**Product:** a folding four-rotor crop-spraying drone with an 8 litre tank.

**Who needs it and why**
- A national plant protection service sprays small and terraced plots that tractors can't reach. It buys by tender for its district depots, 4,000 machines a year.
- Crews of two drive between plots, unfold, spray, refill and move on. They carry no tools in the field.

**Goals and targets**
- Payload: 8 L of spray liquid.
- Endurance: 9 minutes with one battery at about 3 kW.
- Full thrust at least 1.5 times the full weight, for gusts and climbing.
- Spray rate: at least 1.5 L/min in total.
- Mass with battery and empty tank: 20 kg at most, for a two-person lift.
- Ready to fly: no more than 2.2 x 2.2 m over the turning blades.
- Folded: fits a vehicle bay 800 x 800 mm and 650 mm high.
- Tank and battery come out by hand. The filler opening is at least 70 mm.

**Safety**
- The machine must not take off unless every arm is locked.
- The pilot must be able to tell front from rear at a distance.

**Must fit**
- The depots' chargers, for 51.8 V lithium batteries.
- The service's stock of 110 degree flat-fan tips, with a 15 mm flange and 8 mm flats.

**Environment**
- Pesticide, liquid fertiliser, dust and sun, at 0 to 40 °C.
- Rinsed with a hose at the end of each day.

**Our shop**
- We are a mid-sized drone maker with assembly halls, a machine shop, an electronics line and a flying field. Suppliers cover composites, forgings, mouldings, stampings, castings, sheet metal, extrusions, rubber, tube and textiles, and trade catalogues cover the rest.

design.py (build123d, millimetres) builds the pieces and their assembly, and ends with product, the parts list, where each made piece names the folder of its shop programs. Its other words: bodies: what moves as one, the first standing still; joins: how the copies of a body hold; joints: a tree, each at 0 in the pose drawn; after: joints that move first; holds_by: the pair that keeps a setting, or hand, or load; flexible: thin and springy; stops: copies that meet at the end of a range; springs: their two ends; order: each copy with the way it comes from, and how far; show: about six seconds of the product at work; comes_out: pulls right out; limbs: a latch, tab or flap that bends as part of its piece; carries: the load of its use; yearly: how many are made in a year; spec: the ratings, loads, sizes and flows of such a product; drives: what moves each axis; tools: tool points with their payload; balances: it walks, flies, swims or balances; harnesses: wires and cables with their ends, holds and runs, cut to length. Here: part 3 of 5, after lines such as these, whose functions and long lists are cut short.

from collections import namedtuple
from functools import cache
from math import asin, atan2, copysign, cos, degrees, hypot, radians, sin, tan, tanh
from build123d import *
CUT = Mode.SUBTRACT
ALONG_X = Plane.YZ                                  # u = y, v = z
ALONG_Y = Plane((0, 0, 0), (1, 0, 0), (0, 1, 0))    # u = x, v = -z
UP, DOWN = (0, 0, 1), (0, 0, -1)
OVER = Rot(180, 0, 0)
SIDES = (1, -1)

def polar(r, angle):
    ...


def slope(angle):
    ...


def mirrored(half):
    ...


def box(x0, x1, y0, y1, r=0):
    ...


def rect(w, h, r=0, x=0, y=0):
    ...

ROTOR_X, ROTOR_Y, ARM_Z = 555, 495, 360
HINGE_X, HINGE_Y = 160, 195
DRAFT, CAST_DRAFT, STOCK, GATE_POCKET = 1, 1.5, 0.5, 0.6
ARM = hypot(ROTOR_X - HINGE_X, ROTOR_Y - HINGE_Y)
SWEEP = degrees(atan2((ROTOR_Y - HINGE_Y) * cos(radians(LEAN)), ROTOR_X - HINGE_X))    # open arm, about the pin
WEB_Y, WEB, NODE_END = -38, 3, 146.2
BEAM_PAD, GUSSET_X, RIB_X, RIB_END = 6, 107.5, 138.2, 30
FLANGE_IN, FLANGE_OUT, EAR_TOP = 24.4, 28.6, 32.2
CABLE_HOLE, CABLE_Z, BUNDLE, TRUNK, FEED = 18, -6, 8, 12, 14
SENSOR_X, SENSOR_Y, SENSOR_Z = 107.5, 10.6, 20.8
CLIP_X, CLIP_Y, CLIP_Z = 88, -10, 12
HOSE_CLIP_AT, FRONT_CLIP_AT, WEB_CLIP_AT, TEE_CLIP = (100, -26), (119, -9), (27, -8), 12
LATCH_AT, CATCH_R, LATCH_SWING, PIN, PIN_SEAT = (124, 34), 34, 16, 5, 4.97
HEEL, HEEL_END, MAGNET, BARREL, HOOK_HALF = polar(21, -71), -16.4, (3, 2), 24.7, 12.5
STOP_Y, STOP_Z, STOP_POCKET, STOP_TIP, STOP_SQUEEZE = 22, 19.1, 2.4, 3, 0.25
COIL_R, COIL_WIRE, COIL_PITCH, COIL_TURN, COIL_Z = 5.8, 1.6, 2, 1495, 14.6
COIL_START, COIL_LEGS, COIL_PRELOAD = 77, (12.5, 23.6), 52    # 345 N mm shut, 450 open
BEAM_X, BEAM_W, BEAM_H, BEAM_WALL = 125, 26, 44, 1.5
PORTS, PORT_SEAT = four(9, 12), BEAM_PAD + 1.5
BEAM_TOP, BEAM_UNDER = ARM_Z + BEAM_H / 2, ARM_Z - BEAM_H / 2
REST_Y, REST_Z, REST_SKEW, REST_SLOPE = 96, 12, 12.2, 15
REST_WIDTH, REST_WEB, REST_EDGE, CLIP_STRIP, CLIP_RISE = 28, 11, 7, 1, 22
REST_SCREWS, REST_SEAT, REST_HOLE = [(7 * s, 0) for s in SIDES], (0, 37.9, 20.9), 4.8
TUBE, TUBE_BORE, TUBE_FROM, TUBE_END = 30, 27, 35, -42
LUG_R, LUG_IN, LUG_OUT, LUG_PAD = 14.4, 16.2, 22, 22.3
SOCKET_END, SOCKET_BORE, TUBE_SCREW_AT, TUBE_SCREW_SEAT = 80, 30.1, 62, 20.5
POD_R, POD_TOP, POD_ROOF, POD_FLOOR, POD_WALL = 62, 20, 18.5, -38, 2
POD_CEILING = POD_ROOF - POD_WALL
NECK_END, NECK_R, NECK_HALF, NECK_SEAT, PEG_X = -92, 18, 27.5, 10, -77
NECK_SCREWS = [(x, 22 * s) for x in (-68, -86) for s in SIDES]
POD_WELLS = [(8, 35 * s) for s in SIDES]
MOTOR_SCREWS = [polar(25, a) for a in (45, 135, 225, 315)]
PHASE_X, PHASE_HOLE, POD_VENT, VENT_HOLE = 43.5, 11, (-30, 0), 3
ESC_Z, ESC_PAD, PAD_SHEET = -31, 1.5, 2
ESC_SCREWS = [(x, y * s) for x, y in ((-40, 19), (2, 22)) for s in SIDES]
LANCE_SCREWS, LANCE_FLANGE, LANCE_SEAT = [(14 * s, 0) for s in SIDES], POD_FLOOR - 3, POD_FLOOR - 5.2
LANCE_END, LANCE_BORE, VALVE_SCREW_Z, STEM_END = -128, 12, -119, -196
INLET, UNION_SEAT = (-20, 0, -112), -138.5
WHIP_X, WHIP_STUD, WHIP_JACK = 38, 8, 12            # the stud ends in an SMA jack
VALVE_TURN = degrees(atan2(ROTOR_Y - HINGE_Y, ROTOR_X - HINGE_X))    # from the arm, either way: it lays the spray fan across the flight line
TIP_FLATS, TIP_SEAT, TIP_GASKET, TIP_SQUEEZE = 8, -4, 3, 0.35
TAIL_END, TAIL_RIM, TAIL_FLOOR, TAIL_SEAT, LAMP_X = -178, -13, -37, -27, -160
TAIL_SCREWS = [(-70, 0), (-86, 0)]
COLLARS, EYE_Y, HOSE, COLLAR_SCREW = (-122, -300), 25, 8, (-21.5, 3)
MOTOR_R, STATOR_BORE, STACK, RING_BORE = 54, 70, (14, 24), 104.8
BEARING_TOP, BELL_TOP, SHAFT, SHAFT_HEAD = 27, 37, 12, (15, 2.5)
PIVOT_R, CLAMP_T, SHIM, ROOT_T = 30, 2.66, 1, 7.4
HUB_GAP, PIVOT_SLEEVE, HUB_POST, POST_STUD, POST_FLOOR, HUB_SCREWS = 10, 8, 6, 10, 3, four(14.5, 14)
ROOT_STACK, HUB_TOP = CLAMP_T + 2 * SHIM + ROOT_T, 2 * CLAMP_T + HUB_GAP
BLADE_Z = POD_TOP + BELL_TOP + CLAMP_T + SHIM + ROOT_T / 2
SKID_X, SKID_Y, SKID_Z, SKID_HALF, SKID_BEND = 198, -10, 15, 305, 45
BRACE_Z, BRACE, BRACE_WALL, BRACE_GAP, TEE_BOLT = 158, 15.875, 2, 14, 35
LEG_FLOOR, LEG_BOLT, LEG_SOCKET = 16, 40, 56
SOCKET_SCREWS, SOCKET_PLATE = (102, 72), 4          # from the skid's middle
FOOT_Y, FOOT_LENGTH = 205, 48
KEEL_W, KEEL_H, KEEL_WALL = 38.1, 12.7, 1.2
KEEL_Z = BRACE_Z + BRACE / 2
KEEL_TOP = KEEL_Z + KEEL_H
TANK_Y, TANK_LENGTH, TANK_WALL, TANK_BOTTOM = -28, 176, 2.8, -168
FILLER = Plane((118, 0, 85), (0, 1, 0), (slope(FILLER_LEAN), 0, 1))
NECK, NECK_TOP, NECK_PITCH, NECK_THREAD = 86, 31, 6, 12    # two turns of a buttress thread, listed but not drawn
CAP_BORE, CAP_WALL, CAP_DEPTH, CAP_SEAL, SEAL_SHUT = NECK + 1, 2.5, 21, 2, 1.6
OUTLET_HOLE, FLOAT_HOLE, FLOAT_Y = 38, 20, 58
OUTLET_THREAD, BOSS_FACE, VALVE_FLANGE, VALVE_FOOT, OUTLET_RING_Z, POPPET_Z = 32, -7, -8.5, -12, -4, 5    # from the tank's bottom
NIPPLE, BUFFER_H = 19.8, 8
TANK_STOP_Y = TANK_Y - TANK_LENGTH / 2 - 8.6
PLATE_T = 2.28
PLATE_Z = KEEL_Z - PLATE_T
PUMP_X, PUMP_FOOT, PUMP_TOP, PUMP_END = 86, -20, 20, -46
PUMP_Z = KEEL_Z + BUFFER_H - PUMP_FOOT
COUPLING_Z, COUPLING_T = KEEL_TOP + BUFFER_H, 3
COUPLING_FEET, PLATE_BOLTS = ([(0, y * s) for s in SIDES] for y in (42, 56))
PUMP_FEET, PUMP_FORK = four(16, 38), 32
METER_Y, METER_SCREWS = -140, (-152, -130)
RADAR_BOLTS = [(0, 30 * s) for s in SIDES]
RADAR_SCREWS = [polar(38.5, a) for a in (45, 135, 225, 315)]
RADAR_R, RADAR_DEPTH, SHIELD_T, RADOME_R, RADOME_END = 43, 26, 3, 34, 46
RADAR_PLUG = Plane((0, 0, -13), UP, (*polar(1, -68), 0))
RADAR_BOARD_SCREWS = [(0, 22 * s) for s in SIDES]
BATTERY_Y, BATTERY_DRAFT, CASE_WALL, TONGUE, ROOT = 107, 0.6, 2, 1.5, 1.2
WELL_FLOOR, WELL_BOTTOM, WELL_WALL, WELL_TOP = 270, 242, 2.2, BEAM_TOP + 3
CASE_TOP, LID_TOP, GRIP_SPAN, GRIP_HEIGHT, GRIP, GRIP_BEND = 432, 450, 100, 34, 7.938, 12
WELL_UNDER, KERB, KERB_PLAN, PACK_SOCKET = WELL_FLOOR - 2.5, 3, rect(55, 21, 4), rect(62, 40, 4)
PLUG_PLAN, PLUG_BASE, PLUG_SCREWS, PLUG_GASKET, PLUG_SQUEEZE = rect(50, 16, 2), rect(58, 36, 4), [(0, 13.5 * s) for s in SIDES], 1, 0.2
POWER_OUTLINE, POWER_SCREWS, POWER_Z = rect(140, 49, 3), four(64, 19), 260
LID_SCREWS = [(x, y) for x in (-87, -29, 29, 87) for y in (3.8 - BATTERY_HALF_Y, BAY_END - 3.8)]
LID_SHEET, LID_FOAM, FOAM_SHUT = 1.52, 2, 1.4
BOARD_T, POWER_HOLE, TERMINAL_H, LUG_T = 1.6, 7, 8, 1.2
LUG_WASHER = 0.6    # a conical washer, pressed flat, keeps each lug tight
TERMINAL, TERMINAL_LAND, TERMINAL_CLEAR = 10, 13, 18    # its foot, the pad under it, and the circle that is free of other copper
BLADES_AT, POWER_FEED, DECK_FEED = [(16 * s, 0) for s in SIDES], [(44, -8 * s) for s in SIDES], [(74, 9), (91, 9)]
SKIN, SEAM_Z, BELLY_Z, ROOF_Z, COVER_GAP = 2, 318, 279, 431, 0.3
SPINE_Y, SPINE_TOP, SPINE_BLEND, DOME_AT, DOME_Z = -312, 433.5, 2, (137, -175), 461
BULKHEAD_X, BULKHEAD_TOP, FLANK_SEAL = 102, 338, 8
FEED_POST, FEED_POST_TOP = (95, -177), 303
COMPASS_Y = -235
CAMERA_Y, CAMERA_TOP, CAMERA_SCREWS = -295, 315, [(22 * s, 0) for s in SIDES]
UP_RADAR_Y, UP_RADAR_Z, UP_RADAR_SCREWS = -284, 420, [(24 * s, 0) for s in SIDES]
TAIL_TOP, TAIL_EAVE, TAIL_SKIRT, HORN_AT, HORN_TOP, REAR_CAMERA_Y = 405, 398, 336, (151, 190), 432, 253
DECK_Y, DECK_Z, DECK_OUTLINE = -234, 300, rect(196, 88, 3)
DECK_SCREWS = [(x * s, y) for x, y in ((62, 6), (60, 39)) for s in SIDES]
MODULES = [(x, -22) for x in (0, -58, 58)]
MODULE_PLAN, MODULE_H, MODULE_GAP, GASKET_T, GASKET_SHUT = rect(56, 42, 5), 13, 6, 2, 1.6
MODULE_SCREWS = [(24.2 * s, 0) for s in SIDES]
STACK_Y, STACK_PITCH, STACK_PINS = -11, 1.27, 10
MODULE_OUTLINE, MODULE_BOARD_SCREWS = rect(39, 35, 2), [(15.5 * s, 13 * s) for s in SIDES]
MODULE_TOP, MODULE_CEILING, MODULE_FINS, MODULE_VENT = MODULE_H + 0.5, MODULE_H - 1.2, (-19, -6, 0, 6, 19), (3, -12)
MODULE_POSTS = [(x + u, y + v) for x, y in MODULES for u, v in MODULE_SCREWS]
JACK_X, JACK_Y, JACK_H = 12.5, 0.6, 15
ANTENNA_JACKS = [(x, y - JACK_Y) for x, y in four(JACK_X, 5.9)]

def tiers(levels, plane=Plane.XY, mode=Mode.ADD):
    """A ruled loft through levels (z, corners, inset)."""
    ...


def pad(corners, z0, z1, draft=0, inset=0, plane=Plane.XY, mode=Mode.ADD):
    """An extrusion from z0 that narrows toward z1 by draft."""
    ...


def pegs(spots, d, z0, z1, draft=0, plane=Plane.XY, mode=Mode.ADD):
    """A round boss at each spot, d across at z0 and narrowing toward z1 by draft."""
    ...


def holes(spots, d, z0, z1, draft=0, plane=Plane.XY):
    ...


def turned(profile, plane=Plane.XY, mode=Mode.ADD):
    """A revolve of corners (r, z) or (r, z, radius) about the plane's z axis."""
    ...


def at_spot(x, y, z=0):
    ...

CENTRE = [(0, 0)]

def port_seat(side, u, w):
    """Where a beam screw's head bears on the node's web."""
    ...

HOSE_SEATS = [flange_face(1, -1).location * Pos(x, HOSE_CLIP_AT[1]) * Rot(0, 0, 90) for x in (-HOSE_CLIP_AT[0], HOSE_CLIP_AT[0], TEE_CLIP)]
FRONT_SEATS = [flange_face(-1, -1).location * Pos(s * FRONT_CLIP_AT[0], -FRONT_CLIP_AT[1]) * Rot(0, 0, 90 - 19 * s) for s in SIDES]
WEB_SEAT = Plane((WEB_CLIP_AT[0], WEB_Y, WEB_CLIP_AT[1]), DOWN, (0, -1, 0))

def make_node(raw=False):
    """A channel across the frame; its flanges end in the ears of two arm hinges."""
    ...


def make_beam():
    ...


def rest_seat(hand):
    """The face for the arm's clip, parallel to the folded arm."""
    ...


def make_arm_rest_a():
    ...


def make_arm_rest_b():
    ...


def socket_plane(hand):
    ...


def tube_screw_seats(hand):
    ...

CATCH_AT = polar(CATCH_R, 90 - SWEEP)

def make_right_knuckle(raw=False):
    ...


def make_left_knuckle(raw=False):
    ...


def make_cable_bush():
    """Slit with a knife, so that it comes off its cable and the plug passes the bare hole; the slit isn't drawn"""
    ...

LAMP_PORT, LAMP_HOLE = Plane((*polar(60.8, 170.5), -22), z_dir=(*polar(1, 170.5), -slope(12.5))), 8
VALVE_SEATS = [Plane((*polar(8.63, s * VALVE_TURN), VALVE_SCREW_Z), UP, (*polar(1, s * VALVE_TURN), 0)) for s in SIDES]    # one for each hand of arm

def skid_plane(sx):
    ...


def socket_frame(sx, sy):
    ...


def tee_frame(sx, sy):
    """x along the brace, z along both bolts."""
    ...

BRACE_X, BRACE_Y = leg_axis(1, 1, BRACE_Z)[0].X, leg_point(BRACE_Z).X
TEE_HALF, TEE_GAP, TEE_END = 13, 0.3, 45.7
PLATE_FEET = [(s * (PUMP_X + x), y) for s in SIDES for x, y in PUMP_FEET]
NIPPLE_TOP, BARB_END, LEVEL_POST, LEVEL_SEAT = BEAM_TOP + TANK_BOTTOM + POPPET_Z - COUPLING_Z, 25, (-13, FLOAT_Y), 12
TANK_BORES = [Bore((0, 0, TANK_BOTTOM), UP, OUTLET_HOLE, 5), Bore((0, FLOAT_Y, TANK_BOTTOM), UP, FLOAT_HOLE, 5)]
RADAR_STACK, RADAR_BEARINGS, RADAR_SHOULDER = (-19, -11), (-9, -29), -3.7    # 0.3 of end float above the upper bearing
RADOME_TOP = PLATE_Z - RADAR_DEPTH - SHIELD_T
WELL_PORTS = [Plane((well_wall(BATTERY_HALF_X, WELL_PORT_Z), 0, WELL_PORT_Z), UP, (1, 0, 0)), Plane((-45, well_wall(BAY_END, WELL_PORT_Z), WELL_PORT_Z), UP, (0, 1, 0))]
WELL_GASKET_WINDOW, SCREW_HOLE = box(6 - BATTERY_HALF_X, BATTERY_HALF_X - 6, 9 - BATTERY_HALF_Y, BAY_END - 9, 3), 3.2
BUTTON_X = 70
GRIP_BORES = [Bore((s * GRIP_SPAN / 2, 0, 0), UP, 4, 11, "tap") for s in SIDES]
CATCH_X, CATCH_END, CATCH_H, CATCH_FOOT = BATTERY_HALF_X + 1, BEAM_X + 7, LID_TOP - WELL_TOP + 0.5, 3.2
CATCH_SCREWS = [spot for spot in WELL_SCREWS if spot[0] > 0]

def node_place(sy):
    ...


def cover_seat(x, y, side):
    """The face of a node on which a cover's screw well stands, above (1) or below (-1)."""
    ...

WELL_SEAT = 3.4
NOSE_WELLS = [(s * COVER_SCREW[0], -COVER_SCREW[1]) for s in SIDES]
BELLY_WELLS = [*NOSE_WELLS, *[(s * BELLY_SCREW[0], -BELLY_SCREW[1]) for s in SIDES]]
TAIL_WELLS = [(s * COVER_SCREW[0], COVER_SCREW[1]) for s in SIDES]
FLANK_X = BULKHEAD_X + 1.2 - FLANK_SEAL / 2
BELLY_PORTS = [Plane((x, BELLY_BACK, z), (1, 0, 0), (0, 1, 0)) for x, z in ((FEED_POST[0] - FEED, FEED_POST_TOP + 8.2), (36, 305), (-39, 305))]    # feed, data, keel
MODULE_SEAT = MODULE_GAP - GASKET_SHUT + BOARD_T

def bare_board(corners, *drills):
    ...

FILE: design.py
def make_distribution_board():
    return bare_board(DECK_OUTLINE, (DECK_SCREWS + MODULE_POSTS, SCREW_HOLE), (DECK_FEED, POWER_HOLE))


def make_power_board():
    return bare_board(POWER_OUTLINE, (POWER_SCREWS + PLUG_SCREWS, SCREW_HOLE), (BLADES_AT + POWER_FEED, POWER_HOLE))


def module_board():
    return bare_board(MODULE_OUTLINE, ([(x, -y) for x, y in MODULE_BOARD_SCREWS], 2.7))


def make_avionics_board():
    return module_board()


def make_radio_board():
    return module_board()


def make_spray_board():
    return module_board()


# Standard parts. Machine screws are stainless
def ring(outside, inside, height):
    with BuildPart() as part:
        turned(box(inside / 2, outside / 2, 0, height))
    return part.part


def hexagon(across):
    return [polar(across / 2 / cos(radians(30)), a) for a in range(0, 360, 60)]


def shank(d, length):
    return [(0, -length), (0.38 * d, -length), (d / 2, 0.12 * d - length), (d / 2, 0)]


def cap_screw(d, length):
    head, key = {2.5: (4.5, 2), 3: (5.5, 2.5), 4: (7, 3), 5: (8.5, 4)}[d]
    with BuildPart() as screw:
        turned([*shank(d, length), (head / 2, 0), (head / 2, 0.9 * d), (0.45 * head, d), (0, d)])
        pad(hexagon(key), 0.45 * d, d, mode=CUT)
    return screw.part


def button_screw(d, length):
    with BuildPart() as screw:
        turned([*shank(d, length), (0.95 * d, 0), (0.95 * d, 0.08 * d), (0.86 * d, 0.22 * d), (0.42 * d, 0.55 * d), (0, 0.55 * d)])
        pad(hexagon({3: 2, 4: 2.5, 5: 3}[d]), 0.22 * d, d, mode=CUT)
    return screw.part


def tapping_screw(d, length):
    with BuildPart() as screw:
        turned([(0, -length), (0.1 * d, -length), (d / 2, 0.8 * d - length), (d / 2, 0), (0.95 * d, 0), (0.95 * d, 0.48 * d), (0.62 * d, 0.83 * d), (0, 0.83 * d)])
        for w, h in ((d, 0.22 * d), (0.22 * d, d)):
            pad(rect(w, h), 0.38 * d, d, mode=CUT)
    return screw.part


def shoulder_screw(d, length, thread, reach, head, height, key):
    with BuildPart() as screw:
        turned([*shank(thread, reach), (d / 2 - 0.01, 0), (d / 2 - 0.01, length), (head / 2, length), (head / 2, length + height, 0.5), (0, length + height)])
        pad(hexagon(key), length + 0.45 * height, length + height, mode=CUT)
    return screw.part


def lock_nut(d):
    across, flats, height = {4: (7, 3.2, 5), 5: (8, 4.7, 6.2)}[d]
    with BuildPart() as nut:
        pad(hexagon(across), 0, flats)
        pegs(CENTRE, 0.94 * across, flats, height, 17)
        holes(CENTRE, d, 0, height)
    return nut.part


def make_hub_post():
    with BuildPart() as post:
        turned([(0, -POST_STUD), (1.5, -POST_STUD), (1.5, 0), (HUB_POST / 2, 0), (HUB_POST / 2, HUB_GAP), (1.5, HUB_GAP), (1.5, POST_FLOOR), (0, POST_FLOOR)])
        for s in SIDES:    # flats for a 5 mm spanner
            pad(box(s * 2.5, s * 4, -3, 3), HUB_GAP - 3, HUB_GAP, mode=CUT)
    return post.part


def make_wave_washer():
    """Drawn 0.2 into the upper clamp plate, which presses it half flat."""
    bow = CLAMP_T + HUB_GAP - ROOT_STACK - 0.1
    r = (7.5 ** 2 + bow ** 2) / (2 * bow)
    with BuildPart() as washer:
        turned(box(4.2, 7.5, -1, 2))
        turned(box(r, r + 0.3, -8, 8), Plane((0, 0, bow - r), DOWN, (0, 1, 0)), Mode.INTERSECT)
    return washer.part


def make_dome_nut():
    with BuildPart() as nut:
        pad(hexagon(14), 0, 3)
        holes(CENTRE, 10, 0, 3)
    return nut.part


def dowel(d, length):
    with BuildPart() as pin:
        turned([(0, 0), (0.4 * d, 0), (d / 2, 0.1 * d), (d / 2, length - 0.1 * d), (0.4 * d, length), (0, length)])
    return pin.part


def make_magnet():
    with BuildPart() as magnet:
        pegs(CENTRE, MAGNET[0], 0, MAGNET[1])
    return magnet.part


def set_screw(d, length):
    with BuildPart() as screw:
        turned([(0, 0), (d / 2, 0), (d / 2, 0.6 - length), (d / 2 - 0.6, -length), (0, -length)])
        pad(hexagon(d / 2), -3, 0, mode=CUT)
    return screw.part


def make_stop_screw():
    """z = 0 under its urethane tip. Both of an arm's are set until they press it into its hook with 2.5 N m, which takes up the castings' scatter."""
    with BuildPart() as screw:
        turned([(0, 0), (2.1, 0), (2.5, 0.4), (2.5, 7.6), (2.1, 8), (0, 8)])
        pad(hexagon(2.5), 5, 8, mode=CUT)
    return screw.part


def disc(d, height):
    with BuildPart() as part:
        pegs(CENTRE, d, 0, height)
    return part.part


def o_ring(bore, cord):
    with BuildPart() as seal:
        Torus((bore + cord) / 2, cord / 2)
    return seal.part


def make_hinge_bush():
    with BuildPart() as bush:
        turned([(4.02, 1), (7.5, 1), (7.5, 0), (5, 0), (5, -5.9), (4.7, -6.5), (4.02, -6.5)])
    return bush.part


def clip_eye(d):
    return d / 2 + 7, 0, d / 2 + 1.2


def p_clip(d, screw):
    x, _, z = clip_eye(d)
    with BuildPart() as clip:
        pegs([(x, z)], d + 2.4, -5, 5, plane=Plane.XZ)
        pad(box(-5, x - 1, -5, 5), 0, 2.4)
        holes([(x, z)], d, -5, 5, plane=Plane.XZ)
        holes(CENTRE, screw + 0.3, 0, 2.4)
    return clip.part


def rubber_buffer(stud):
    with BuildPart() as buffer:
        pegs(CENTRE, 10, 0, BUFFER_H)
        pegs(CENTRE, 4, BUFFER_H, BUFFER_H + stud)
        holes(CENTRE, 4, 0, 5)
    return buffer.part


def make_tank_stop():
    with BuildPart() as stop:
        turned([*shank(5, 6), (8, 0), (8, 22, 3), (0, 22)])
    return stop.part


def make_arm_clip():
    """The tube lies along x, behind lips that it must spread by 3.6. They press on it, but are drawn just clear"""
    t, middle = CLIP_STRIP, [(0, CLIP_RISE - 0.2)]
    with BuildPart() as clip:
        for wall, mode in ((t, Mode.ADD), (0, CUT)):
            pegs(middle, TUBE + 0.6 + 2 * wall, -8, 8, plane=ALONG_X, mode=mode)
            pad(box(-8 - wall, 8 + wall, t - wall, CLIP_RISE, 1 + wall), -8, 8, plane=ALONG_X, mode=mode)
            pad(mirrored([(10.8 + 1.15 * wall, CLIP_RISE + 3), (18 + 1.15 * wall, CLIP_RISE + 16.2)]), -8, 8, plane=ALONG_X, mode=mode)
        holes(CENTRE, 4.4, 0, t)
    return clip.part


def grommet(hole, bore, wall, lip, squeeze=0.1):
    r = hole / 2 + squeeze
    with BuildPart() as part:
        turned([(bore / 2, -lip), (r + lip, -lip), (r + lip, 0), (r, 0), (r, wall), (r + 0.55 * lip, wall), (r - 0.35 * lip, wall + lip), (bore / 2, wall + lip)])
    return part.part


# Bought units
def make_arm_tube():
    with BuildPart() as tube:
        turned(box(TUBE_BORE / 2, TUBE / 2, TUBE_FROM - ARM, TUBE_END), ALONG_X)
        holes([(TUBE_SCREW_AT - ARM, 0)], 4.1, -20, 20, plane=ALONG_Y)
        holes([(PEG_X, 0)], 5, 0, 20)
    return tube.part


def make_stator():
    """36 wound teeth on a laminated ring."""
    with BuildPart() as stator:
        with BuildSketch(Plane.XY.offset(STACK[0])):
            Circle(38.5)
            with PolarLocations(49.2, 36):
                Rectangle(1.4, 6.6)
            with PolarLocations(43.5, 36):
                Rectangle(11, 3)
            Circle(STATOR_BORE / 2, mode=CUT)
        extrude(amount=STACK[1] - STACK[0])
        with BuildSketch(Plane.XY.offset(STACK[0] - 3)):
            with PolarLocations(43.5, 36):
                Rectangle(8.6, 6.2)
        extrude(amount=STACK[1] - STACK[0] + 6)
    return stator.part


def make_magnet_ring():
    """42 magnets in a steel ring."""
    with BuildPart() as rotor:
        turned(box(RING_BORE / 2, MOTOR_R, 12, BEARING_TOP))
        with BuildSketch(Plane.XY.offset(STACK[0])):
            with PolarLocations(51.6, 42):
                Rectangle(2.2, 6.2)
        extrude(amount=STACK[1] - STACK[0])
    return rotor.part


def make_nozzle_valve():
    """Nozzle body with a solenoid valve and a bayonet stem."""
    with BuildPart() as valve:
        turned([(0, LANCE_END + 16), (5.95, LANCE_END + 16), (5.95, LANCE_END), (10, LANCE_END), (10.6, LANCE_END - 1), (10, LANCE_END - 1),
                (10, UNION_SEAT), (11.5, UNION_SEAT), (10, UNION_SEAT - 3), (10, -170), (8.5, -174), (8.5, STEM_END), (0, STEM_END)])
        turned([(0, 0), (9, 0), (9, 11), (14, 13), (14, 40, 4), (0, 40)], Plane((0, 0, -153), UP, (-1, 0, 0)))
        pegs([(0, STEM_END + 8.2)], 3.6, -11.2, 11.2, plane=Plane.XZ)
        holes(CENTRE, 7, STEM_END, -165)
        holes([(0, VALVE_SCREW_Z)], 3, -1, 7, plane=ALONG_X)
    return valve.part


def make_valve_union():
    """The valve's hose union, which comes pressed onto it behind a barb, and can be set at any angle round it."""
    with BuildPart() as union:
        turned(box(10, 12.5, UNION_SEAT, LANCE_END - 1))
        pad(box(INLET[0], -11, -4, 4), UNION_SEAT, LANCE_END - 1)
        pegs([INLET[:2]], 10, UNION_SEAT, INLET[2] - 10)
        pad(hexagon(13), INLET[2] - 12, INLET[2], plane=at_spot(*INLET[:2]))
        holes([INLET[:2]], 5, INLET[2], -136)
        holes([(0, -134)], 4, INLET[0], 0, plane=ALONG_X)
    return union.part


def make_nozzle_tip():
    """Its slit and its fan lie along x, between the flats."""
    top = TIP_SQUEEZE - TIP_GASKET
    with BuildPart() as tip:
        pegs(CENTRE, 15, top, TIP_SEAT)
        pad(rect(12, TIP_FLATS, 3), TIP_SEAT, -11, 2)
        turned([(0, top), (2.5, top), (2.5, -7), (0.4, -9), (0.4, -11), (0, -11)], mode=CUT)
        pad([(-1.2, -11), (1.2, -11), (0, -9.4)], -7, 7, plane=ALONG_X, mode=CUT)
    return tip.part


def make_lamp():
    with BuildPart() as lamp:
        tiers([(z, rect(32, 25, 10), inset) for z, inset in ((0, 0), (-8, 1), (-13, 5))])
        pegs([(7, 0)], 8, 0, 8)
        holes([(-6, 0)], 3, 0, -7)
    return lamp.part


def make_link_antenna():
    with BuildPart() as whip:
        turned([(0, WHIP_JACK), (3.175, WHIP_JACK), (3.175, 6), (WHIP_STUD / 2, 6), (WHIP_STUD / 2, 0), (6, 0), (6, -12), (5, -16), (4.5, -92, 3), (0, -92)])
    return whip.part


def make_rtk_antenna():
    with BuildPart() as antenna:
        turned([(0, -9), (5, -9), (5, 0), (20.5, 0), (19.5, 25, 5), (0, 25)])
    return antenna.part


def flange_sensor(reach):
    with BuildPart() as sensor:
        pad(box(-3.5, 6, -3.4, 3.4, 1), 0, 3)
        pad(box(4, reach, -3.4, 3.4, 1), 0, 7)
        holes(CENTRE, 3.2, 0, 3)
    return sensor.part


def make_camera():
    """Looks to -y, between its two lamps; z = 0 on its mounting face."""
    with BuildPart() as camera:
        pad([(-33, 0), (-33, -30, 3), (-27, -39, 3), (27, -39, 3), (33, -30, 3), (33, 0)], -11, 9, plane=Plane.XZ)
        turned([(0, 9), (10, 9), (9.5, 14), (7, 14), (6.5, 12.5), (0, 13.5)], Plane((0, 0, -20), (1, 0, 0), (0, -1, 0)))
        for s in SIDES:
            pad(rect(12, 24, 3, 22 * s, -18), 9, 11.5, 10, plane=Plane.XZ)
        holes(CAMERA_SCREWS, 3, 0, -8)
    return camera.part


def make_upward_radar():
    with BuildPart() as radar:
        pad(rect(56, 10, 4), 0, -2.5)
        pad(rect(38, 32, 4), 0, -12)
        holes(UP_RADAR_SCREWS, 3.2, 0, -3)
    return radar.part


PUMP_IN, PUMP_OUT, PUMP_LEAD = (-44, 0, 0), 46, (-35, 0, -14)


def make_pump():
    """Upright, its head over its motor; z = 0 on the ports. It has an outlet to either side, and a plug shuts the spare one.
    Its bypass valve returns to the inlet what shut or blocked nozzles don't take."""
    with BuildPart() as pump:
        turned([(0, PUMP_TOP), (38, PUMP_TOP, 3), (37.2, 9), (36, 9), (36, 8), (37, 8), (35, -8), (33.6, -8), (33.6, -9), (34.6, -9), (32.6, PUMP_FOOT - 2, 2),
                (30.4, PUMP_FOOT - 4, 2), (28.4, PUMP_END, 7), (0, PUMP_END)])
        for x, y in PUMP_FEET:
            pad(box(x - 5.5, x + 5.5, y / 2, y + copysign(5.5, y), 5), PUMP_FOOT, PUMP_FOOT + 9)
        for angle in (-36, 0, 36):    # ribs over the head's tie screws
            pad([(30, PUMP_FOOT), (34.6, PUMP_FOOT, 1), (39.6, PUMP_TOP - 3, 2), (30, PUMP_TOP - 3)], -3, 3, plane=Plane.XZ.rotated((0, 0, angle)))
        pegs(CENTRE, 8, PUMP_IN[0], 0, plane=ALONG_X)
        pegs(CENTRE, TRUNK, -PUMP_OUT, PUMP_OUT, plane=ALONG_Y)
        pad(rect(10, 6, 2, y=PUMP_LEAD[2]), PUMP_LEAD[0], 0, plane=ALONG_X)
        turned([(0, 0), (2.53, 0), (2.53, -4), (8, -4), (8, -14), (2.53, -14), (2.53, -19), (13, -19), (13, -39), (2.53, -39), (2.53, PUMP_END), (0, PUMP_END)], mode=CUT)
        for s in SIDES:
            holes(CENTRE, HOSE, s * PUMP_OUT, s * (PUMP_OUT - 12), plane=ALONG_Y)
        holes(PUMP_FEET, 4, PUMP_FOOT, PUMP_FOOT + 8)
    return pump.part


def make_pump_plug():
    with BuildPart() as plug:
        turned([(0, -11), (HOSE / 2 - 0.5, -11), (HOSE / 2 + 0.02, -10), (HOSE / 2 + 0.02, 0), (5.5, 0), (5.5, 4, 1), (0, 4)])
    return plug.part


def make_pump_rotor():
    with BuildPart() as rotor:
        pegs(CENTRE, 5, -0.1, PUMP_END + 0.5)
        pegs([(1, 0)], 12, -5, -13)
        pegs(CENTRE, 25, -19.1, -38.9)
    return rotor.part


METER_IN, METER_UP, METER_BACK = (30, -6, PUMP_Z - KEEL_TOP), (0, 14, 42), (-10, 32, 21)


def make_flow_meter():
    with BuildPart() as meter:
        pad(rect(40, 44, 5), 0, 31)
        pegs([METER_IN[1:]], TRUNK, -METER_IN[0], METER_IN[0], plane=ALONG_X)
        pegs([METER_UP[:2]], TRUNK, 30, METER_UP[2])
        pegs([(METER_BACK[0], -METER_BACK[2])], TRUNK, 20, METER_BACK[1], plane=ALONG_Y)
        holes([(0, y - METER_Y) for y in METER_SCREWS], 4, 0, 9)
    return meter.part


def make_hose_tee():
    with BuildPart() as tee:
        pegs(CENTRE, TRUNK, -20, 20, plane=ALONG_X)
        pegs(CENTRE, TRUNK - 0.4, -20, 0)
        holes(CENTRE, 6, -20, 20, plane=ALONG_X)
        holes(CENTRE, 5.6, -20, 0)
    return tee.part


def make_outlet_boss():
    """Spun into the tank from outside, flush with its floor; z = 0 under the tank."""
    r = OUTLET_THREAD / 2
    with BuildPart() as boss:
        turned([(r, BOSS_FACE), (22, BOSS_FACE), (22, -3), (25, -3), (25, 0), (OUTLET_HOLE / 2, 0), (OUTLET_HOLE / 2, TANK_WALL), (r, TANK_WALL)])
    return boss.part


def make_outlet_valve():
    """Screws out from below with its strainer. The tank stands on its hexagon, and the seal lies inside, behind a funnel. The poppet is drawn lifted."""
    r, bore, low, high = OUTLET_THREAD / 2, NIPPLE / 2 + 0.1, OUTLET_RING_Z - 1.65, OUTLET_RING_Z + 1.65
    with BuildPart() as valve:
        pad([(*corner, 8) for corner in hexagon(55)], VALVE_FOOT, VALVE_FLANGE)
        turned([(0, VALVE_FLANGE), (r, VALVE_FLANGE), (r, TANK_WALL), (12, TANK_WALL), (12, 9), (0, 9)])
        turned([(0, VALVE_FOOT), (18.5, VALVE_FOOT), (bore, low - 0.8), (bore, low), (bore + 1.9, low), (bore + 1.9, high), (bore, high), (bore, 7.5), (6, 7.5), (6, 9), (0, 9)], mode=CUT)
        turned([(0, POPPET_Z), (2.5, POPPET_Z), (2.5, 13), (7, 13), (7, 15), (0, 15)])
        pad(rect(13, 1.6), 7.5, 13)
    return valve.part


def make_strainer():
    with BuildPart() as strainer:
        turned([(12, 0), (14.4, 0), (14, 40, 3), (0, 40), (0, 38), (12, 38)])
        for angle in (0, 60, 120):
            pad(rect(40, 8), 6.2, 34, plane=Plane.XY.rotated((0, 0, angle)), mode=CUT)
    return strainer.part


def make_level_float():
    with BuildPart() as stem:
        turned([(0, -4.5), (11, -4.5), (11, -2), (8.3, -2), (8.3, TANK_WALL + 2), (8.9, TANK_WALL + 2), (7.5, 7), (3, 7), (3, 7.5), (7.5, 7.5), (7.5, 23.5), (3, 23.5),
                (3, 42), (5, 42), (5, 44), (0, 44)])
    return stem.part


def make_vent():
    with BuildPart() as vent:
        turned([(1, -6), (3.2, -6), (4.9, -3.2), (4.9, -CAP_WALL), (4.2, -CAP_WALL), (4.2, 0), (9, 0), (8, 3, 1.5), (1, 3)])
    return vent.part


def make_radar_stator():
    low, high = RADAR_STACK
    with BuildPart() as stator:
        turned([(12.75, low - 3.6), (18, low - 3.6, 1), (18, low), (20, low), (20, high), (18, high), (18, high + 3.6, 1), (12.75, high + 3.6)])
    return stator.part


def make_radar_board():
    """The fixed half of the radar: motor driver, angle sensor and the primary of its rotary coupler."""
    with BuildPart() as board:
        turned([(5, -35), (30.5, -35), (30.5, -36.6), (14, -36.6), (14, -40), (5, -40)])
        holes(RADAR_BOARD_SCREWS, 3.2, -35, -37)
    return board.part


def make_radar_antenna():
    with BuildPart() as antenna:
        turned([(0, -40.5), (14, -40.5), (14, -44), (8, -44), (8, -54), (0, -54)])
        pad(rect(54, 8, 1), -52, -110)
        for z in (-62, -74, -86, -98):
            for x in (-18, -6, 6, 18):
                pad(rect(7, 6, 0, x, z), 4, 4.3, plane=Plane.XZ)
        holes(CENTRE, 8, -40, -50)
    return antenna.part


def make_radar_socket():
    with BuildPart() as socket:
        pegs(CENTRE, 8, -7, 10)
        pad(hexagon(11), 0, 3)
    return socket.part


DATA_PINS = [(2.5 * s, 0) for s in SIDES]


def make_cell_pack():
    """14 pouch cells, with the potted management board and button above and the blade socket below."""
    floor, top = WELL_FLOOR + CASE_WALL, CASE_TOP - 8
    with BuildPart() as pack:
        pad(rect(194, 70, 3), floor, top)
        for x in (-49.5, 49.5):
            for row in range(-3, 4):
                pad(rect(97, 10, 2, x, 10.6 * row), floor + 3, top - 2)
        pad(rect(186, 64, 4), top, top + 9)
        pegs([(BUTTON_X, 0)], 12, top + 9, LID_TOP + 1)
        pad(PACK_SOCKET, WELL_FLOOR, floor)
        pad(rect(57, 36, 3), WELL_FLOOR, WELL_FLOOR + KERB + 0.3, mode=CUT)
        holes(PLUG_SCREWS, 7.6, WELL_FLOOR, WELL_FLOOR + 8)
        holes(DATA_PINS, 1.5, WELL_FLOOR, WELL_FLOOR + KERB + 9)
        for x, _ in BLADES_AT:
            pad(rect(12.2, 2, x=x), WELL_FLOOR, WELL_FLOOR + KERB + 15, mode=CUT)
    return pack.part


def make_blade_plug():
    """Two screws draw its base against the well's floor, so that no plugging force reaches the board."""
    with BuildPart() as plug:
        pad(PLUG_BASE, POWER_Z, WELL_UNDER - PLUG_GASKET + PLUG_SQUEEZE)
        pad(PLUG_PLAN, POWER_Z, WELL_FLOOR + KERB)
        pegs(DATA_PINS, 1.5, POWER_Z, WELL_FLOOR + KERB + 8)
        for x, _ in BLADES_AT:
            pad(rect(12, 2, x=x), POWER_Z, WELL_FLOOR + KERB + 14)
        holes(PLUG_SCREWS, SCREW_HOLE, POWER_Z, WELL_UNDER)
    return plug.part


def make_feed_terminal():
    """A round pillar with a blind thread: its screw ends above the board."""
    spigot = POWER_HOLE / 2 - 0.08
    with BuildPart() as terminal:
        turned([(0, -2.5), (spigot, -2.5), (spigot, 0), (TERMINAL / 2, 0), (TERMINAL / 2, TERMINAL_H), (2.5, TERMINAL_H), (2.5, 0.2), (0, 0.2)])
    return terminal.part


JACK_SHOULDER = MODULE_CEILING - MODULE_SEAT - 0.8    # squeezes its O-ring against the lid


def make_antenna_jack():
    """A standard SMA jack, 1/4-36."""
    with BuildPart() as jack:
        turned([(0, 0), (4, 0), (4, JACK_SHOULDER), (3.1, JACK_SHOULDER), (3.1, JACK_H), (0, JACK_H)])
    return jack.part


def make_compass():
    with BuildPart() as compass:
        pad(rect(24, 20, 3), 0, -7)
    return compass.part


def make_module_socket():
    with BuildPart() as socket:
        pad(rect(STACK_PINS * STACK_PITCH + 0.4, 3.1), 0, 4.4)
        with BuildSketch(Plane.XY.offset(4.4)), GridLocations(STACK_PITCH, STACK_PITCH, STACK_PINS, 2):
            Rectangle(0.6, 0.6)
        extrude(amount=-3.6, mode=CUT)
    return socket.part


def make_module_header():
    with BuildPart() as header:
        pad(rect(STACK_PINS * STACK_PITCH, 3.4), 0, 1.5)
        with BuildSketch(), GridLocations(STACK_PITCH, STACK_PITCH, STACK_PINS, 2):
            Rectangle(0.4, 0.4)
        extrude(amount=4.5)
    return header.part


# Places. Arms 1 to 4: front right, front left, rear left, rear right
ARMS = [(-1, -1), (1, -1), (1, 1), (-1, 1)]
ROTOR_ANGLES = [-21, -102, 40, -11]
HEADINGS = [degrees(atan2(sy * (ROTOR_Y - HINGE_Y), sx * (ROTOR_X - HINGE_X))) for sx, sy in ARMS]
NODES = [node_place(sy) for sy in (-1, 1)]
CORNERS = [node_place(sy) * Rot(0, 180 * (sx > 0), 0) for sx, sy in ARMS]
HINGES = [corner * Pos(HINGE_X, 0) for corner in CORNERS]
KNUCKLES = [hinge * Rot(0, 0, SWEEP) for hinge in HINGES]
SOCKETS = [at * socket_plane(-sx).location for at, (sx, _) in zip(KNUCKLES, ARMS)]
LATCHES = [corner * Pos(*LATCH_AT) for corner in CORNERS]
PODS = [Location((sx * ROTOR_X, sy * ROTOR_Y, ARM_Z), (0, 0, heading)) for (sx, sy), heading in zip(ARMS, HEADINGS)]
MOTORS = [pod * Pos(0, 0, POD_TOP) for pod in PODS]
NOZZLES = [pod * Rot(0, 0, -sx * sy * VALVE_TURN) for pod, (sx, sy) in zip(PODS, ARMS)]
ROTORS = [motor * Rot(0, 0, angle - heading) for motor, angle, heading in zip(MOTORS, ROTOR_ANGLES, HEADINGS)]
PIVOTS = [rotor * Rot(0, 0, angle) * Pos(PIVOT_R, 0, BELL_TOP) for rotor in ROTORS for angle in (0, 180)]
BLADES = [pivot * Pos(0, 0, BLADE_Z - POD_TOP - BELL_TOP) for pivot in PIVOTS]
TEES = [tee_frame(sx, sy).location for sx, sy in ARMS]
LEG_TOPS = [socket_frame(sx, sy).location for sx, sy in ARMS]
BRACES = [Location((0, SKID_Y + s * BRACE_Y, BRACE_Z), (0, 0, 90 - 90 * s)) for s in (-1, 1)]
TANK, RADAR, COUPLING = Pos(0, TANK_Y, BEAM_TOP), Pos(0, TANK_Y, PLATE_Z), Pos(0, TANK_Y, COUPLING_Z)

OUTLET, CAP = TANK * Pos(0, 0, TANK_BOTTOM), TANK * FILLER.offset(NECK_TOP + SEAL_SHUT).location
PUMPS = [Location((s * PUMP_X, TANK_Y, PUMP_Z), (0, 0, 90 - 90 * s)) for s in SIDES]
METER, BATTERY, DECK = Pos(0, METER_Y, KEEL_TOP), Pos(0, BATTERY_Y), Pos(0, DECK_Y, DECK_Z)
LIDS = [DECK * Pos(x, y, BOARD_T + GASKET_SHUT) for x, y in MODULES]
POWER_BOARD = BATTERY * Pos(0, 0, POWER_Z) * OVER
TERMINALS = [board * Pos(x, y, BOARD_T) for board, spots in ((DECK, DECK_FEED), (POWER_BOARD, POWER_FEED)) for x, y in spots]
CAMERAS = [Pos(0, CAMERA_Y, CAMERA_TOP), Location((0, REAR_CAMERA_Y, TAIL_TOP - SKIN), (0, 0, 180))]
UP_RADAR = Pos(0, UP_RADAR_Y, UP_RADAR_Z)
DOMES = [Pos(s * DOME_AT[0], DOME_AT[1], DOME_Z) for s in (-1, 1)]
LOCK_SENSORS = [corner * Pos(SENSOR_X, SENSOR_Y, -SENSOR_Z) * ALONG_Y.location for corner in CORNERS]
LEVEL_SENSOR = COUPLING * Pos(*LEVEL_POST, LEVEL_SEAT)
CABLE_CLIPS = [NODES[0] * Plane((s * CLIP_X, CLIP_Y, CLIP_Z), DOWN, (0, 1, 0)).location for s in SIDES]
WEB_BUSHES = [node * Pos(s * BEAM_X, WEB_Y + BEAM_PAD, CABLE_Z) * ALONG_Y.location for node in NODES for s in SIDES]
STOP_X = HINGE_X - LUG_R + STOP_POCKET - STOP_Y * slope(DRAFT) + STOP_SQUEEZE - STOP_TIP
ARM_STOPS = [corner * Location((STOP_X, STOP_Y, s * STOP_Z), (0, -90, 0)) for corner in CORNERS for s in SIDES]
SOCKET_SEATS = [Plane((sx * BEAM_X, SKID_Y + sy * y, BEAM_UNDER - SOCKET_PLATE), (0, sy, 0), DOWN).location for y in SOCKET_SCREWS for sx, sy in ARMS]
HOSE_CLIPS = [*[NODES[0] * seat for seat in FRONT_SEATS], *[NODES[1] * seat for seat in HOSE_SEATS[:2]]]
LARGE_CLIPS = [NODES[0] * WEB_SEAT.location, NODES[1] * HOSE_SEATS[2]]
FEED_CLIPS = [SOCKET_SEATS[5] * Rot(0, 0, -90), SOCKET_SEATS[6] * Rot(0, 0, 90), Location((*FEED_POST, FEED_POST_TOP), (0, 0, 180))]
HOSE_TEES = [Pos((clip * Pos(clip_eye(TRUNK))).position) * Pos(TEE_CLIP, 0) for clip in LARGE_CLIPS]
RESTS = [Plane((sx * (BEAM_X + BEAM_W / 2), sy * REST_Y, ARM_Z + sy * REST_Z), (0, -sx * sy, 0), (sx, 0, 0)).location for sx, sy in ARMS]
ARM_CLIPS = [rest * rest_seat(sx).location * Rot(0, 0, sx * REST_SLOPE) for rest, (sx, _) in zip(RESTS, ARMS)]
HOSE_COLLARS = [pod * Plane((x, 0, 0), (0, sx * sy, 0), (sx * sy, 0, 0)).location for pod, (sx, sy) in zip(PODS, ARMS) for x in reversed(COLLARS)]


def on(frames, spots=CENTRE, z=0, turn=Location()):
    """A place at each spot of each frame."""
    return [frame * Pos(x, y, z) * turn for frame in frames for x, y in spots]


def both_sides(frames, z):
    return [frame * turn * Pos(0, 0, z) for frame in frames for turn in (Location(), OVER)]


PLACES = {
    "Node": NODES,
    "Beam": [Pos(s * BEAM_X, 0, ARM_Z) for s in (-1, 1)],
    "Beam screw": [node * port_seat(s, u, w).location for node in NODES for s in SIDES for u, w in PORTS],
    "Arm rest A": RESTS[1:3],
    "Arm rest B": [RESTS[0], RESTS[3]],
    "Rest screw": on(RESTS, REST_SCREWS, PLATE_T),
    "Arm clip": ARM_CLIPS,
    "Arm clip screw": on(ARM_CLIPS, z=CLIP_STRIP),
    "Arm clip nut": on(ARM_CLIPS, z=-PLATE_T, turn=OVER),
    "Tank stop": [Pos(s * BEAM_X, TANK_STOP_Y, BEAM_TOP) for s in (-1, 1)],
    "Cable bush": [*on(SOCKETS, z=TUBE_FROM), *WEB_BUSHES],
    "Cable clip": CABLE_CLIPS,
    "Hose clip": HOSE_CLIPS,
    "Large clip": LARGE_CLIPS,
    "Feed clip": FEED_CLIPS,
    "Hose tee": HOSE_TEES,
    "Clip screw": on([*CABLE_CLIPS, *HOSE_CLIPS, *LARGE_CLIPS], z=2.4),
    "Relief screw": on(FEED_CLIPS[2:], z=2.4),
    "Lock sensor": LOCK_SENSORS,
    "Sensor screw": on(LOCK_SENSORS, z=3),
    "Stop screw": ARM_STOPS,
    "Stop tip": ARM_STOPS,
    "Hinge bush": both_sides(HINGES, EAR_TOP),
    "Hinge washer": both_sides(HINGES, LUG_PAD),
    "Hinge pin": both_sides(HINGES, LUG_PAD + SHIM),
    "Right knuckle": [KNUCKLES[0], KNUCKLES[3]],
    "Left knuckle": KNUCKLES[1:3],
    "Catch pin": on(KNUCKLES, [CATCH_AT], -22.5),
    "Latch": LATCHES[:2],
    "Rear latch": LATCHES[2:],
    "Latch pin": on(LATCHES, z=-27.5),
    "Latch spring": on(LATCHES, z=COIL_Z, turn=Rot(0, 0, COIL_START)),
    "Lock magnet": on(LATCHES, [HEEL], HEEL_END),
    "Arm tube": PODS,
    "Tube screw": [at * seat.location for at, (sx, _) in zip(KNUCKLES, ARMS) for seat in tube_screw_seats(-sx)],
    "Hose collar": HOSE_COLLARS,
    "Collar screw": on(HOSE_COLLARS, [COLLAR_SCREW], turn=ALONG_Y.location),
    "Pod top": PODS,
    "Pod bowl": PODS,
    "Pod gasket": PODS,
    "Pod vent": on(PODS, [POD_VENT], POD_FLOOR + POD_WALL),
    "Motor grommet": on(PODS, [(PHASE_X, 0)], POD_CEILING),
    "Neck screw": on(PODS, NECK_SCREWS, NECK_SEAT),
    "Pod screw": on(PODS, POD_WELLS, -3, OVER),
    "Thermal pad": on(PODS, z=ESC_Z - ESC_PAD),
    "Speed controller": on(PODS, z=ESC_Z),
    "Controller screw": on(PODS, ESC_SCREWS, ESC_Z + BOARD_T),
    "Lamp grommet": on(PODS, turn=LAMP_PORT.location * OVER),
    "Lamp housing": PODS,
    "Housing screw": on(PODS, TAIL_SCREWS, TAIL_SEAT - SKIN, OVER),
    "Red lamp": on(PODS[:2], [(LAMP_X, 0)], TAIL_FLOOR),
    "Green lamp": on(PODS[2:], [(LAMP_X, 0)], TAIL_FLOOR),
    "Lamp screw": on(PODS, [(LAMP_X - 6, 0)], TAIL_FLOOR + SKIN),
    "Link antenna": on(PODS[:2], [(WHIP_X, 0)], POD_FLOOR),
    "Blanking screw": on(PODS[2:], [(WHIP_X, 0)], POD_FLOOR, turn=OVER),
    "Lance": PODS,
    "Lance screw": on(PODS, LANCE_SCREWS, LANCE_SEAT, OVER),
    "Nozzle valve": NOZZLES,
    "Valve union": [pod * Rot(0, 0, angle) for pod, angle in zip(PODS, (-30, 30, -100, 100))],
    "Valve screw": [pod * VALVE_SEATS[sx == sy].location for pod, (sx, sy) in zip(PODS, ARMS)],
    "Nozzle seal": on(NOZZLES, z=STEM_END + TIP_SQUEEZE - TIP_GASKET),
    "Nozzle tip": on(NOZZLES, z=STEM_END),
    "Nozzle cap": on(NOZZLES, z=STEM_END),
    "Motor base": MOTORS,
    "Motor screw": on(PODS, MOTOR_SCREWS, POD_CEILING, OVER),
    "Stator": MOTORS,
    "Motor bearing outer": [motor * Pos(0, 0, z) for motor in MOTORS for z in (BEARING_TOP - 8, 0)],
    "Motor bearing inner": [motor * Pos(0, 0, z) for motor in MOTORS for z in (BEARING_TOP - 8, 0)],
    "Bearing spacer": on(MOTORS, z=8),
    "Bearing sleeve": on(MOTORS, z=8),
    "Motor shaft": ROTORS,
    "Bell": ROTORS,
    "Magnet ring": ROTORS,
    "Shaft washer": on(ROTORS, z=-1.2),
    "Shaft screw": on(ROTORS, z=-1.2, turn=OVER),
    "Clamp plate": [rotor * Pos(0, 0, BELL_TOP + z) for rotor in ROTORS for z in (0, CLAMP_T + HUB_GAP)],
    "Pivot sleeve": on(PIVOTS, z=CLAMP_T),
    "Hub post": on(ROTORS, HUB_SCREWS, BELL_TOP + CLAMP_T),
    "Hub screw": on(ROTORS, HUB_SCREWS, BELL_TOP + HUB_TOP),
    "Blade washer": [pivot * Pos(0, 0, CLAMP_T + z) for pivot in PIVOTS for z in (0, SHIM + ROOT_T)],
    "CCW blade": [*BLADES[0:2], *BLADES[4:6]],
    "CW blade": [*BLADES[2:4], *BLADES[6:8]],
    "Wave washer": on(PIVOTS, z=ROOT_STACK),
    "Blade bolt": on(PIVOTS, z=HUB_TOP),
    "Skid": [skid_plane(s).location for s in (-1, 1)],
    "Foot": [Pos(sx * SKID_X, SKID_Y + sy * FOOT_Y, SKID_Z) * ALONG_Y.location for sx, sy in ARMS],
    "Tee clamp": TEES,
    "Tee back": TEES,
    "Tee bolt": on(TEES, [(0, 0), (TEE_BOLT, 0)], TEE_HALF),
    "Tee nut": on(TEES, [(0, 0), (TEE_BOLT, 0)], -TEE_HALF, OVER),
    "Brace": BRACES,
    "Leg socket A": LEG_TOPS[0::2],
    "Leg socket B": LEG_TOPS[1::2],
    "Leg bolt": on(LEG_TOPS, [(13.15, 0)], -LEG_BOLT, ALONG_X.location),
    "Leg nut": on(LEG_TOPS, [(-13.15, 0)], -LEG_BOLT, Rot(0, -90, 0)),
    "Socket screw": [*SOCKET_SEATS[:5], SOCKET_SEATS[7]],
    "Long socket screw": on(SOCKET_SEATS[5:7], z=2.4),
    "Keel": [Pos(0, SKID_Y, KEEL_Z)],
    "Keel bolt": on(BRACES, z=BRACE / 2 + KEEL_H),
    "Keel nut": on(BRACES, z=-BRACE / 2, turn=OVER),
    "Pump plate": [RADAR],
    "Plate bolt": on([RADAR], PLATE_BOLTS, PLATE_T + KEEL_H),
    "Plate nut": on([RADAR], PLATE_BOLTS, 0, OVER),
    "Pump": PUMPS,
    "Pump rotor": PUMPS,
    "Pump plug": [Pos(s * PUMP_X, TANK_Y + PUMP_OUT, PUMP_Z) * ALONG_Y.location for s in SIDES],
    "Pump buffer": on([RADAR], PLATE_FEET, PLATE_T),
    "Buffer screw": on([RADAR], PLATE_FEET, 0, OVER),
    "Coupling": [COUPLING],
    "Coupling buffer": on([COUPLING], COUPLING_FEET, -BUFFER_H),
    "Coupling screw": on([RADAR], COUPLING_FEET, PLATE_T, OVER),
    "Coupling nut": on([COUPLING], COUPLING_FEET, COUPLING_T),
    "Level sensor": [LEVEL_SENSOR],
    "Level screw": on([LEVEL_SENSOR], z=3),
    "Flow meter": [METER],
    "Meter screw": [Pos(0, y, KEEL_Z) * OVER for y in METER_SCREWS],
    "Radar housing": [RADAR],
    "Radar bolt": on([RADAR], RADAR_BOLTS, PLATE_T + KEEL_H),
    "Radar stator": [RADAR],
    "Radar rotor": on([RADAR], z=RADAR_STACK[0]),
    "Radar bearing outer": [RADAR * Pos(0, 0, z) for z in RADAR_BEARINGS],
    "Radar bearing inner": [RADAR * Pos(0, 0, z) for z in RADAR_BEARINGS],
    "Radar shaft": [RADAR],
    "Radar shield": on([RADAR], z=-RADAR_DEPTH),
    "Radar board": [RADAR],
    "Radar board screw": on([RADAR], RADAR_BOARD_SCREWS, -36.6, OVER),
    "Radar antenna": [RADAR],
    "Radar socket": [RADAR * RADAR_PLUG.offset(RADAR_R - 0.2).location],
    "Radome": [Pos(0, TANK_Y, RADOME_TOP)],
    "Radome screw": on([Pos(0, TANK_Y, RADOME_TOP)], RADAR_SCREWS, -2.5, OVER),
    "Tank": [TANK],
    "Outlet boss": [OUTLET],
    "Outlet seal": on([OUTLET], z=VALVE_FLANGE),
    "Outlet valve": [OUTLET],
    "Outlet O-ring": on([OUTLET], z=OUTLET_RING_Z),
    "Strainer": on([OUTLET], z=TANK_WALL),
    "Float grommet": on([OUTLET], [TANK_BORES[1].at[:2]]),
    "Level float": on([OUTLET], [TANK_BORES[1].at[:2]]),
    "Tank cap": [CAP],
    "Cap seal": on([CAP], z=-CAP_SEAL),
    "Cap vent": on([CAP], z=CAP_WALL),
    "Battery well": [BATTERY],
    "Battery catch": on([BATTERY], z=WELL_TOP),
    "Catch screw": on([BATTERY], CATCH_SCREWS, WELL_TOP + CATCH_FOOT),
    "Well screw": on([BATTERY], [(-x, y) for x, y in CATCH_SCREWS], WELL_TOP),
    "Power board": [POWER_BOARD],
    "Power board screw": on([BATTERY], POWER_SCREWS, POWER_Z - BOARD_T, OVER),
    "Blade plug": [BATTERY],
    "Plug gasket": on([BATTERY], z=WELL_UNDER - PLUG_GASKET + PLUG_SQUEEZE),
    "Plug screw": on([POWER_BOARD], PLUG_SCREWS, BOARD_T),
    "Feed terminal": TERMINALS,
    "Terminal washer": on(TERMINALS, z=TERMINAL_H + LUG_T),
    "Terminal screw": on(TERMINALS, z=TERMINAL_H + LUG_T + LUG_WASHER),
    "Feed grommet": [BATTERY * WELL_PORTS[0].location * OVER, BELLY_PORTS[0].location * OVER],
    "Tail grommet": [BATTERY * WELL_PORTS[1].location * OVER, BELLY_PORTS[1].location * OVER],
    "Well gasket": on([BATTERY], z=WELL_BOTTOM - FOAM_SHUT),
    "Well lid": on([BATTERY], z=WELL_BOTTOM - FOAM_SHUT - LID_SHEET),
    "Well lid screw": on([BATTERY], LID_SCREWS, WELL_BOTTOM - FOAM_SHUT - LID_SHEET, OVER),
    "Battery case": [BATTERY],
    "Cell pack": [BATTERY],
    "Battery lid": [BATTERY],
    "Battery grip": on([BATTERY], z=LID_TOP),
    "Grip screw": on([BATTERY], [bore.at[:2] for bore in GRIP_BORES], LID_TOP - 3, OVER),
    "Belly cover": [Location()],
    "Flank seal": [ALONG_X.offset(s * FLANK_X - FLANK_SEAL / 2).location for s in (-1, 1)],
    "Keel grommet": [BELLY_PORTS[2].location * OVER],
    "Distribution board": [DECK],
    "Deck screw": on([DECK], DECK_SCREWS, BOARD_T),
    "Module gasket": on([DECK], MODULES, BOARD_T),
    "Module socket": on([DECK], [(x, y - STACK_Y) for x, y in MODULES], BOARD_T),
    "Module header": on(LIDS, [(0, -STACK_Y)], MODULE_SEAT - BOARD_T, OVER),
    "Module lid": LIDS[::2],
    "Radio lid": LIDS[1:2],
    "Module vent": on(LIDS, [MODULE_VENT], MODULE_CEILING, OVER),
    "Avionics board": on(LIDS[:1], z=MODULE_SEAT, turn=OVER),
    "Radio board": on(LIDS[1:2], z=MODULE_SEAT, turn=OVER),
    "Antenna jack": on(LIDS[1:2], ANTENNA_JACKS, MODULE_SEAT),
    "Jack O-ring": on(LIDS[1:2], ANTENNA_JACKS, MODULE_CEILING - 0.4),
    "Spray board": on(LIDS[2:], z=MODULE_SEAT, turn=OVER),
    "Module board screw": on(LIDS, MODULE_BOARD_SCREWS, MODULE_SEAT - BOARD_T, OVER),
    "Module screw": on(LIDS, MODULE_SCREWS, MODULE_TOP),
    "Camera": CAMERAS,
    "Camera screw": on(CAMERAS, CAMERA_SCREWS, SKIN),
    "Nose cover": [Location()],
    "Nose bezel": [Location((0, SPINE_Y + (381 - SEAM_Z) * slope(DRAFT), 381), (90 - DRAFT, 0, 0))],
    "Upward radar": [UP_RADAR],
    "Upward radar screw": on([UP_RADAR], UP_RADAR_SCREWS, -2.5, OVER),
    "Compass": [Pos(0, COMPASS_Y, SPINE_TOP - SKIN)],
    "RTK antenna": DOMES,
    "Antenna nut": on(DOMES, z=-SKIN, turn=OVER),
    "Tail cover": [Location()],
    "Cover screw": [Location((x, y, cover_seat(x, y, side).origin.Z + side * WELL_SEAT), (90 - 90 * side, 0, 0))
                    for wells, side in ((BELLY_WELLS, -1), (NOSE_WELLS, 1), (TAIL_WELLS, 1)) for x, y in wells],
}


def placed(name, piece):
    return [place * piece for place in PLACES[name]]


if __name__ == "__main__":
    assembly = Compound(children=[
        *placed("Node", make_node()),  # Node
        *placed("Beam", make_beam()),  # Beam
        *placed("Beam screw", cap_screw(4, 20)),  # Beam screw
        *placed("Arm rest A", make_arm_rest_a()),  # Arm rest A
        *placed("Arm rest B", make_arm_rest_b()),  # Arm rest B
        *placed("Rest screw", button_screw(4, 8)),  # Rest screw
        *placed("Arm clip", make_arm_clip()),  # Arm clip
        *placed("Arm clip screw", button_screw(4, 10)),  # Arm clip screw
        *placed("Arm clip nut", lock_nut(4)),  # Arm clip nut
        *placed("Tank stop", make_tank_stop()),  # Tank stop
        *placed("Cable bush", make_cable_bush()),  # Cable bush
        *placed("Cable clip", p_clip(BUNDLE, 4)),  # Cable clip
        *placed("Hose clip", p_clip(HOSE, 4)),  # Hose clip
        *placed("Large clip", p_clip(TRUNK, 5)),  # Large clip
        *placed("Feed clip", p_clip(FEED, 5)),  # Feed clip
        *placed("Hose tee", make_hose_tee()),  # Hose tee
        *placed("Clip screw", button_screw(4, 8)),  # Clip screw
        *placed("Relief screw", tapping_screw(4.2, 13)),  # Relief screw
        *placed("Lock sensor", flange_sensor(25.5)),  # Lock sensor
        *placed("Sensor screw", cap_screw(3, 8)),  # Sensor screw
        *placed("Stop screw", make_stop_screw()),  # Stop screw
        *placed("Stop tip", disc(4, -STOP_TIP)),  # Stop tip
        *placed("Hinge bush", make_hinge_bush()),  # Hinge bush
        *placed("Hinge washer", ring(12, 6.1, SHIM)),  # Hinge washer
        *placed("Hinge pin", shoulder_screw(8, 10, 6, 11, 13, 5.5, 4)),  # Hinge pin
        *placed("Right knuckle", make_right_knuckle()),  # Right knuckle
        *placed("Left knuckle", make_left_knuckle()),  # Left knuckle
        *placed("Catch pin", dowel(PIN, 45)),  # Catch pin
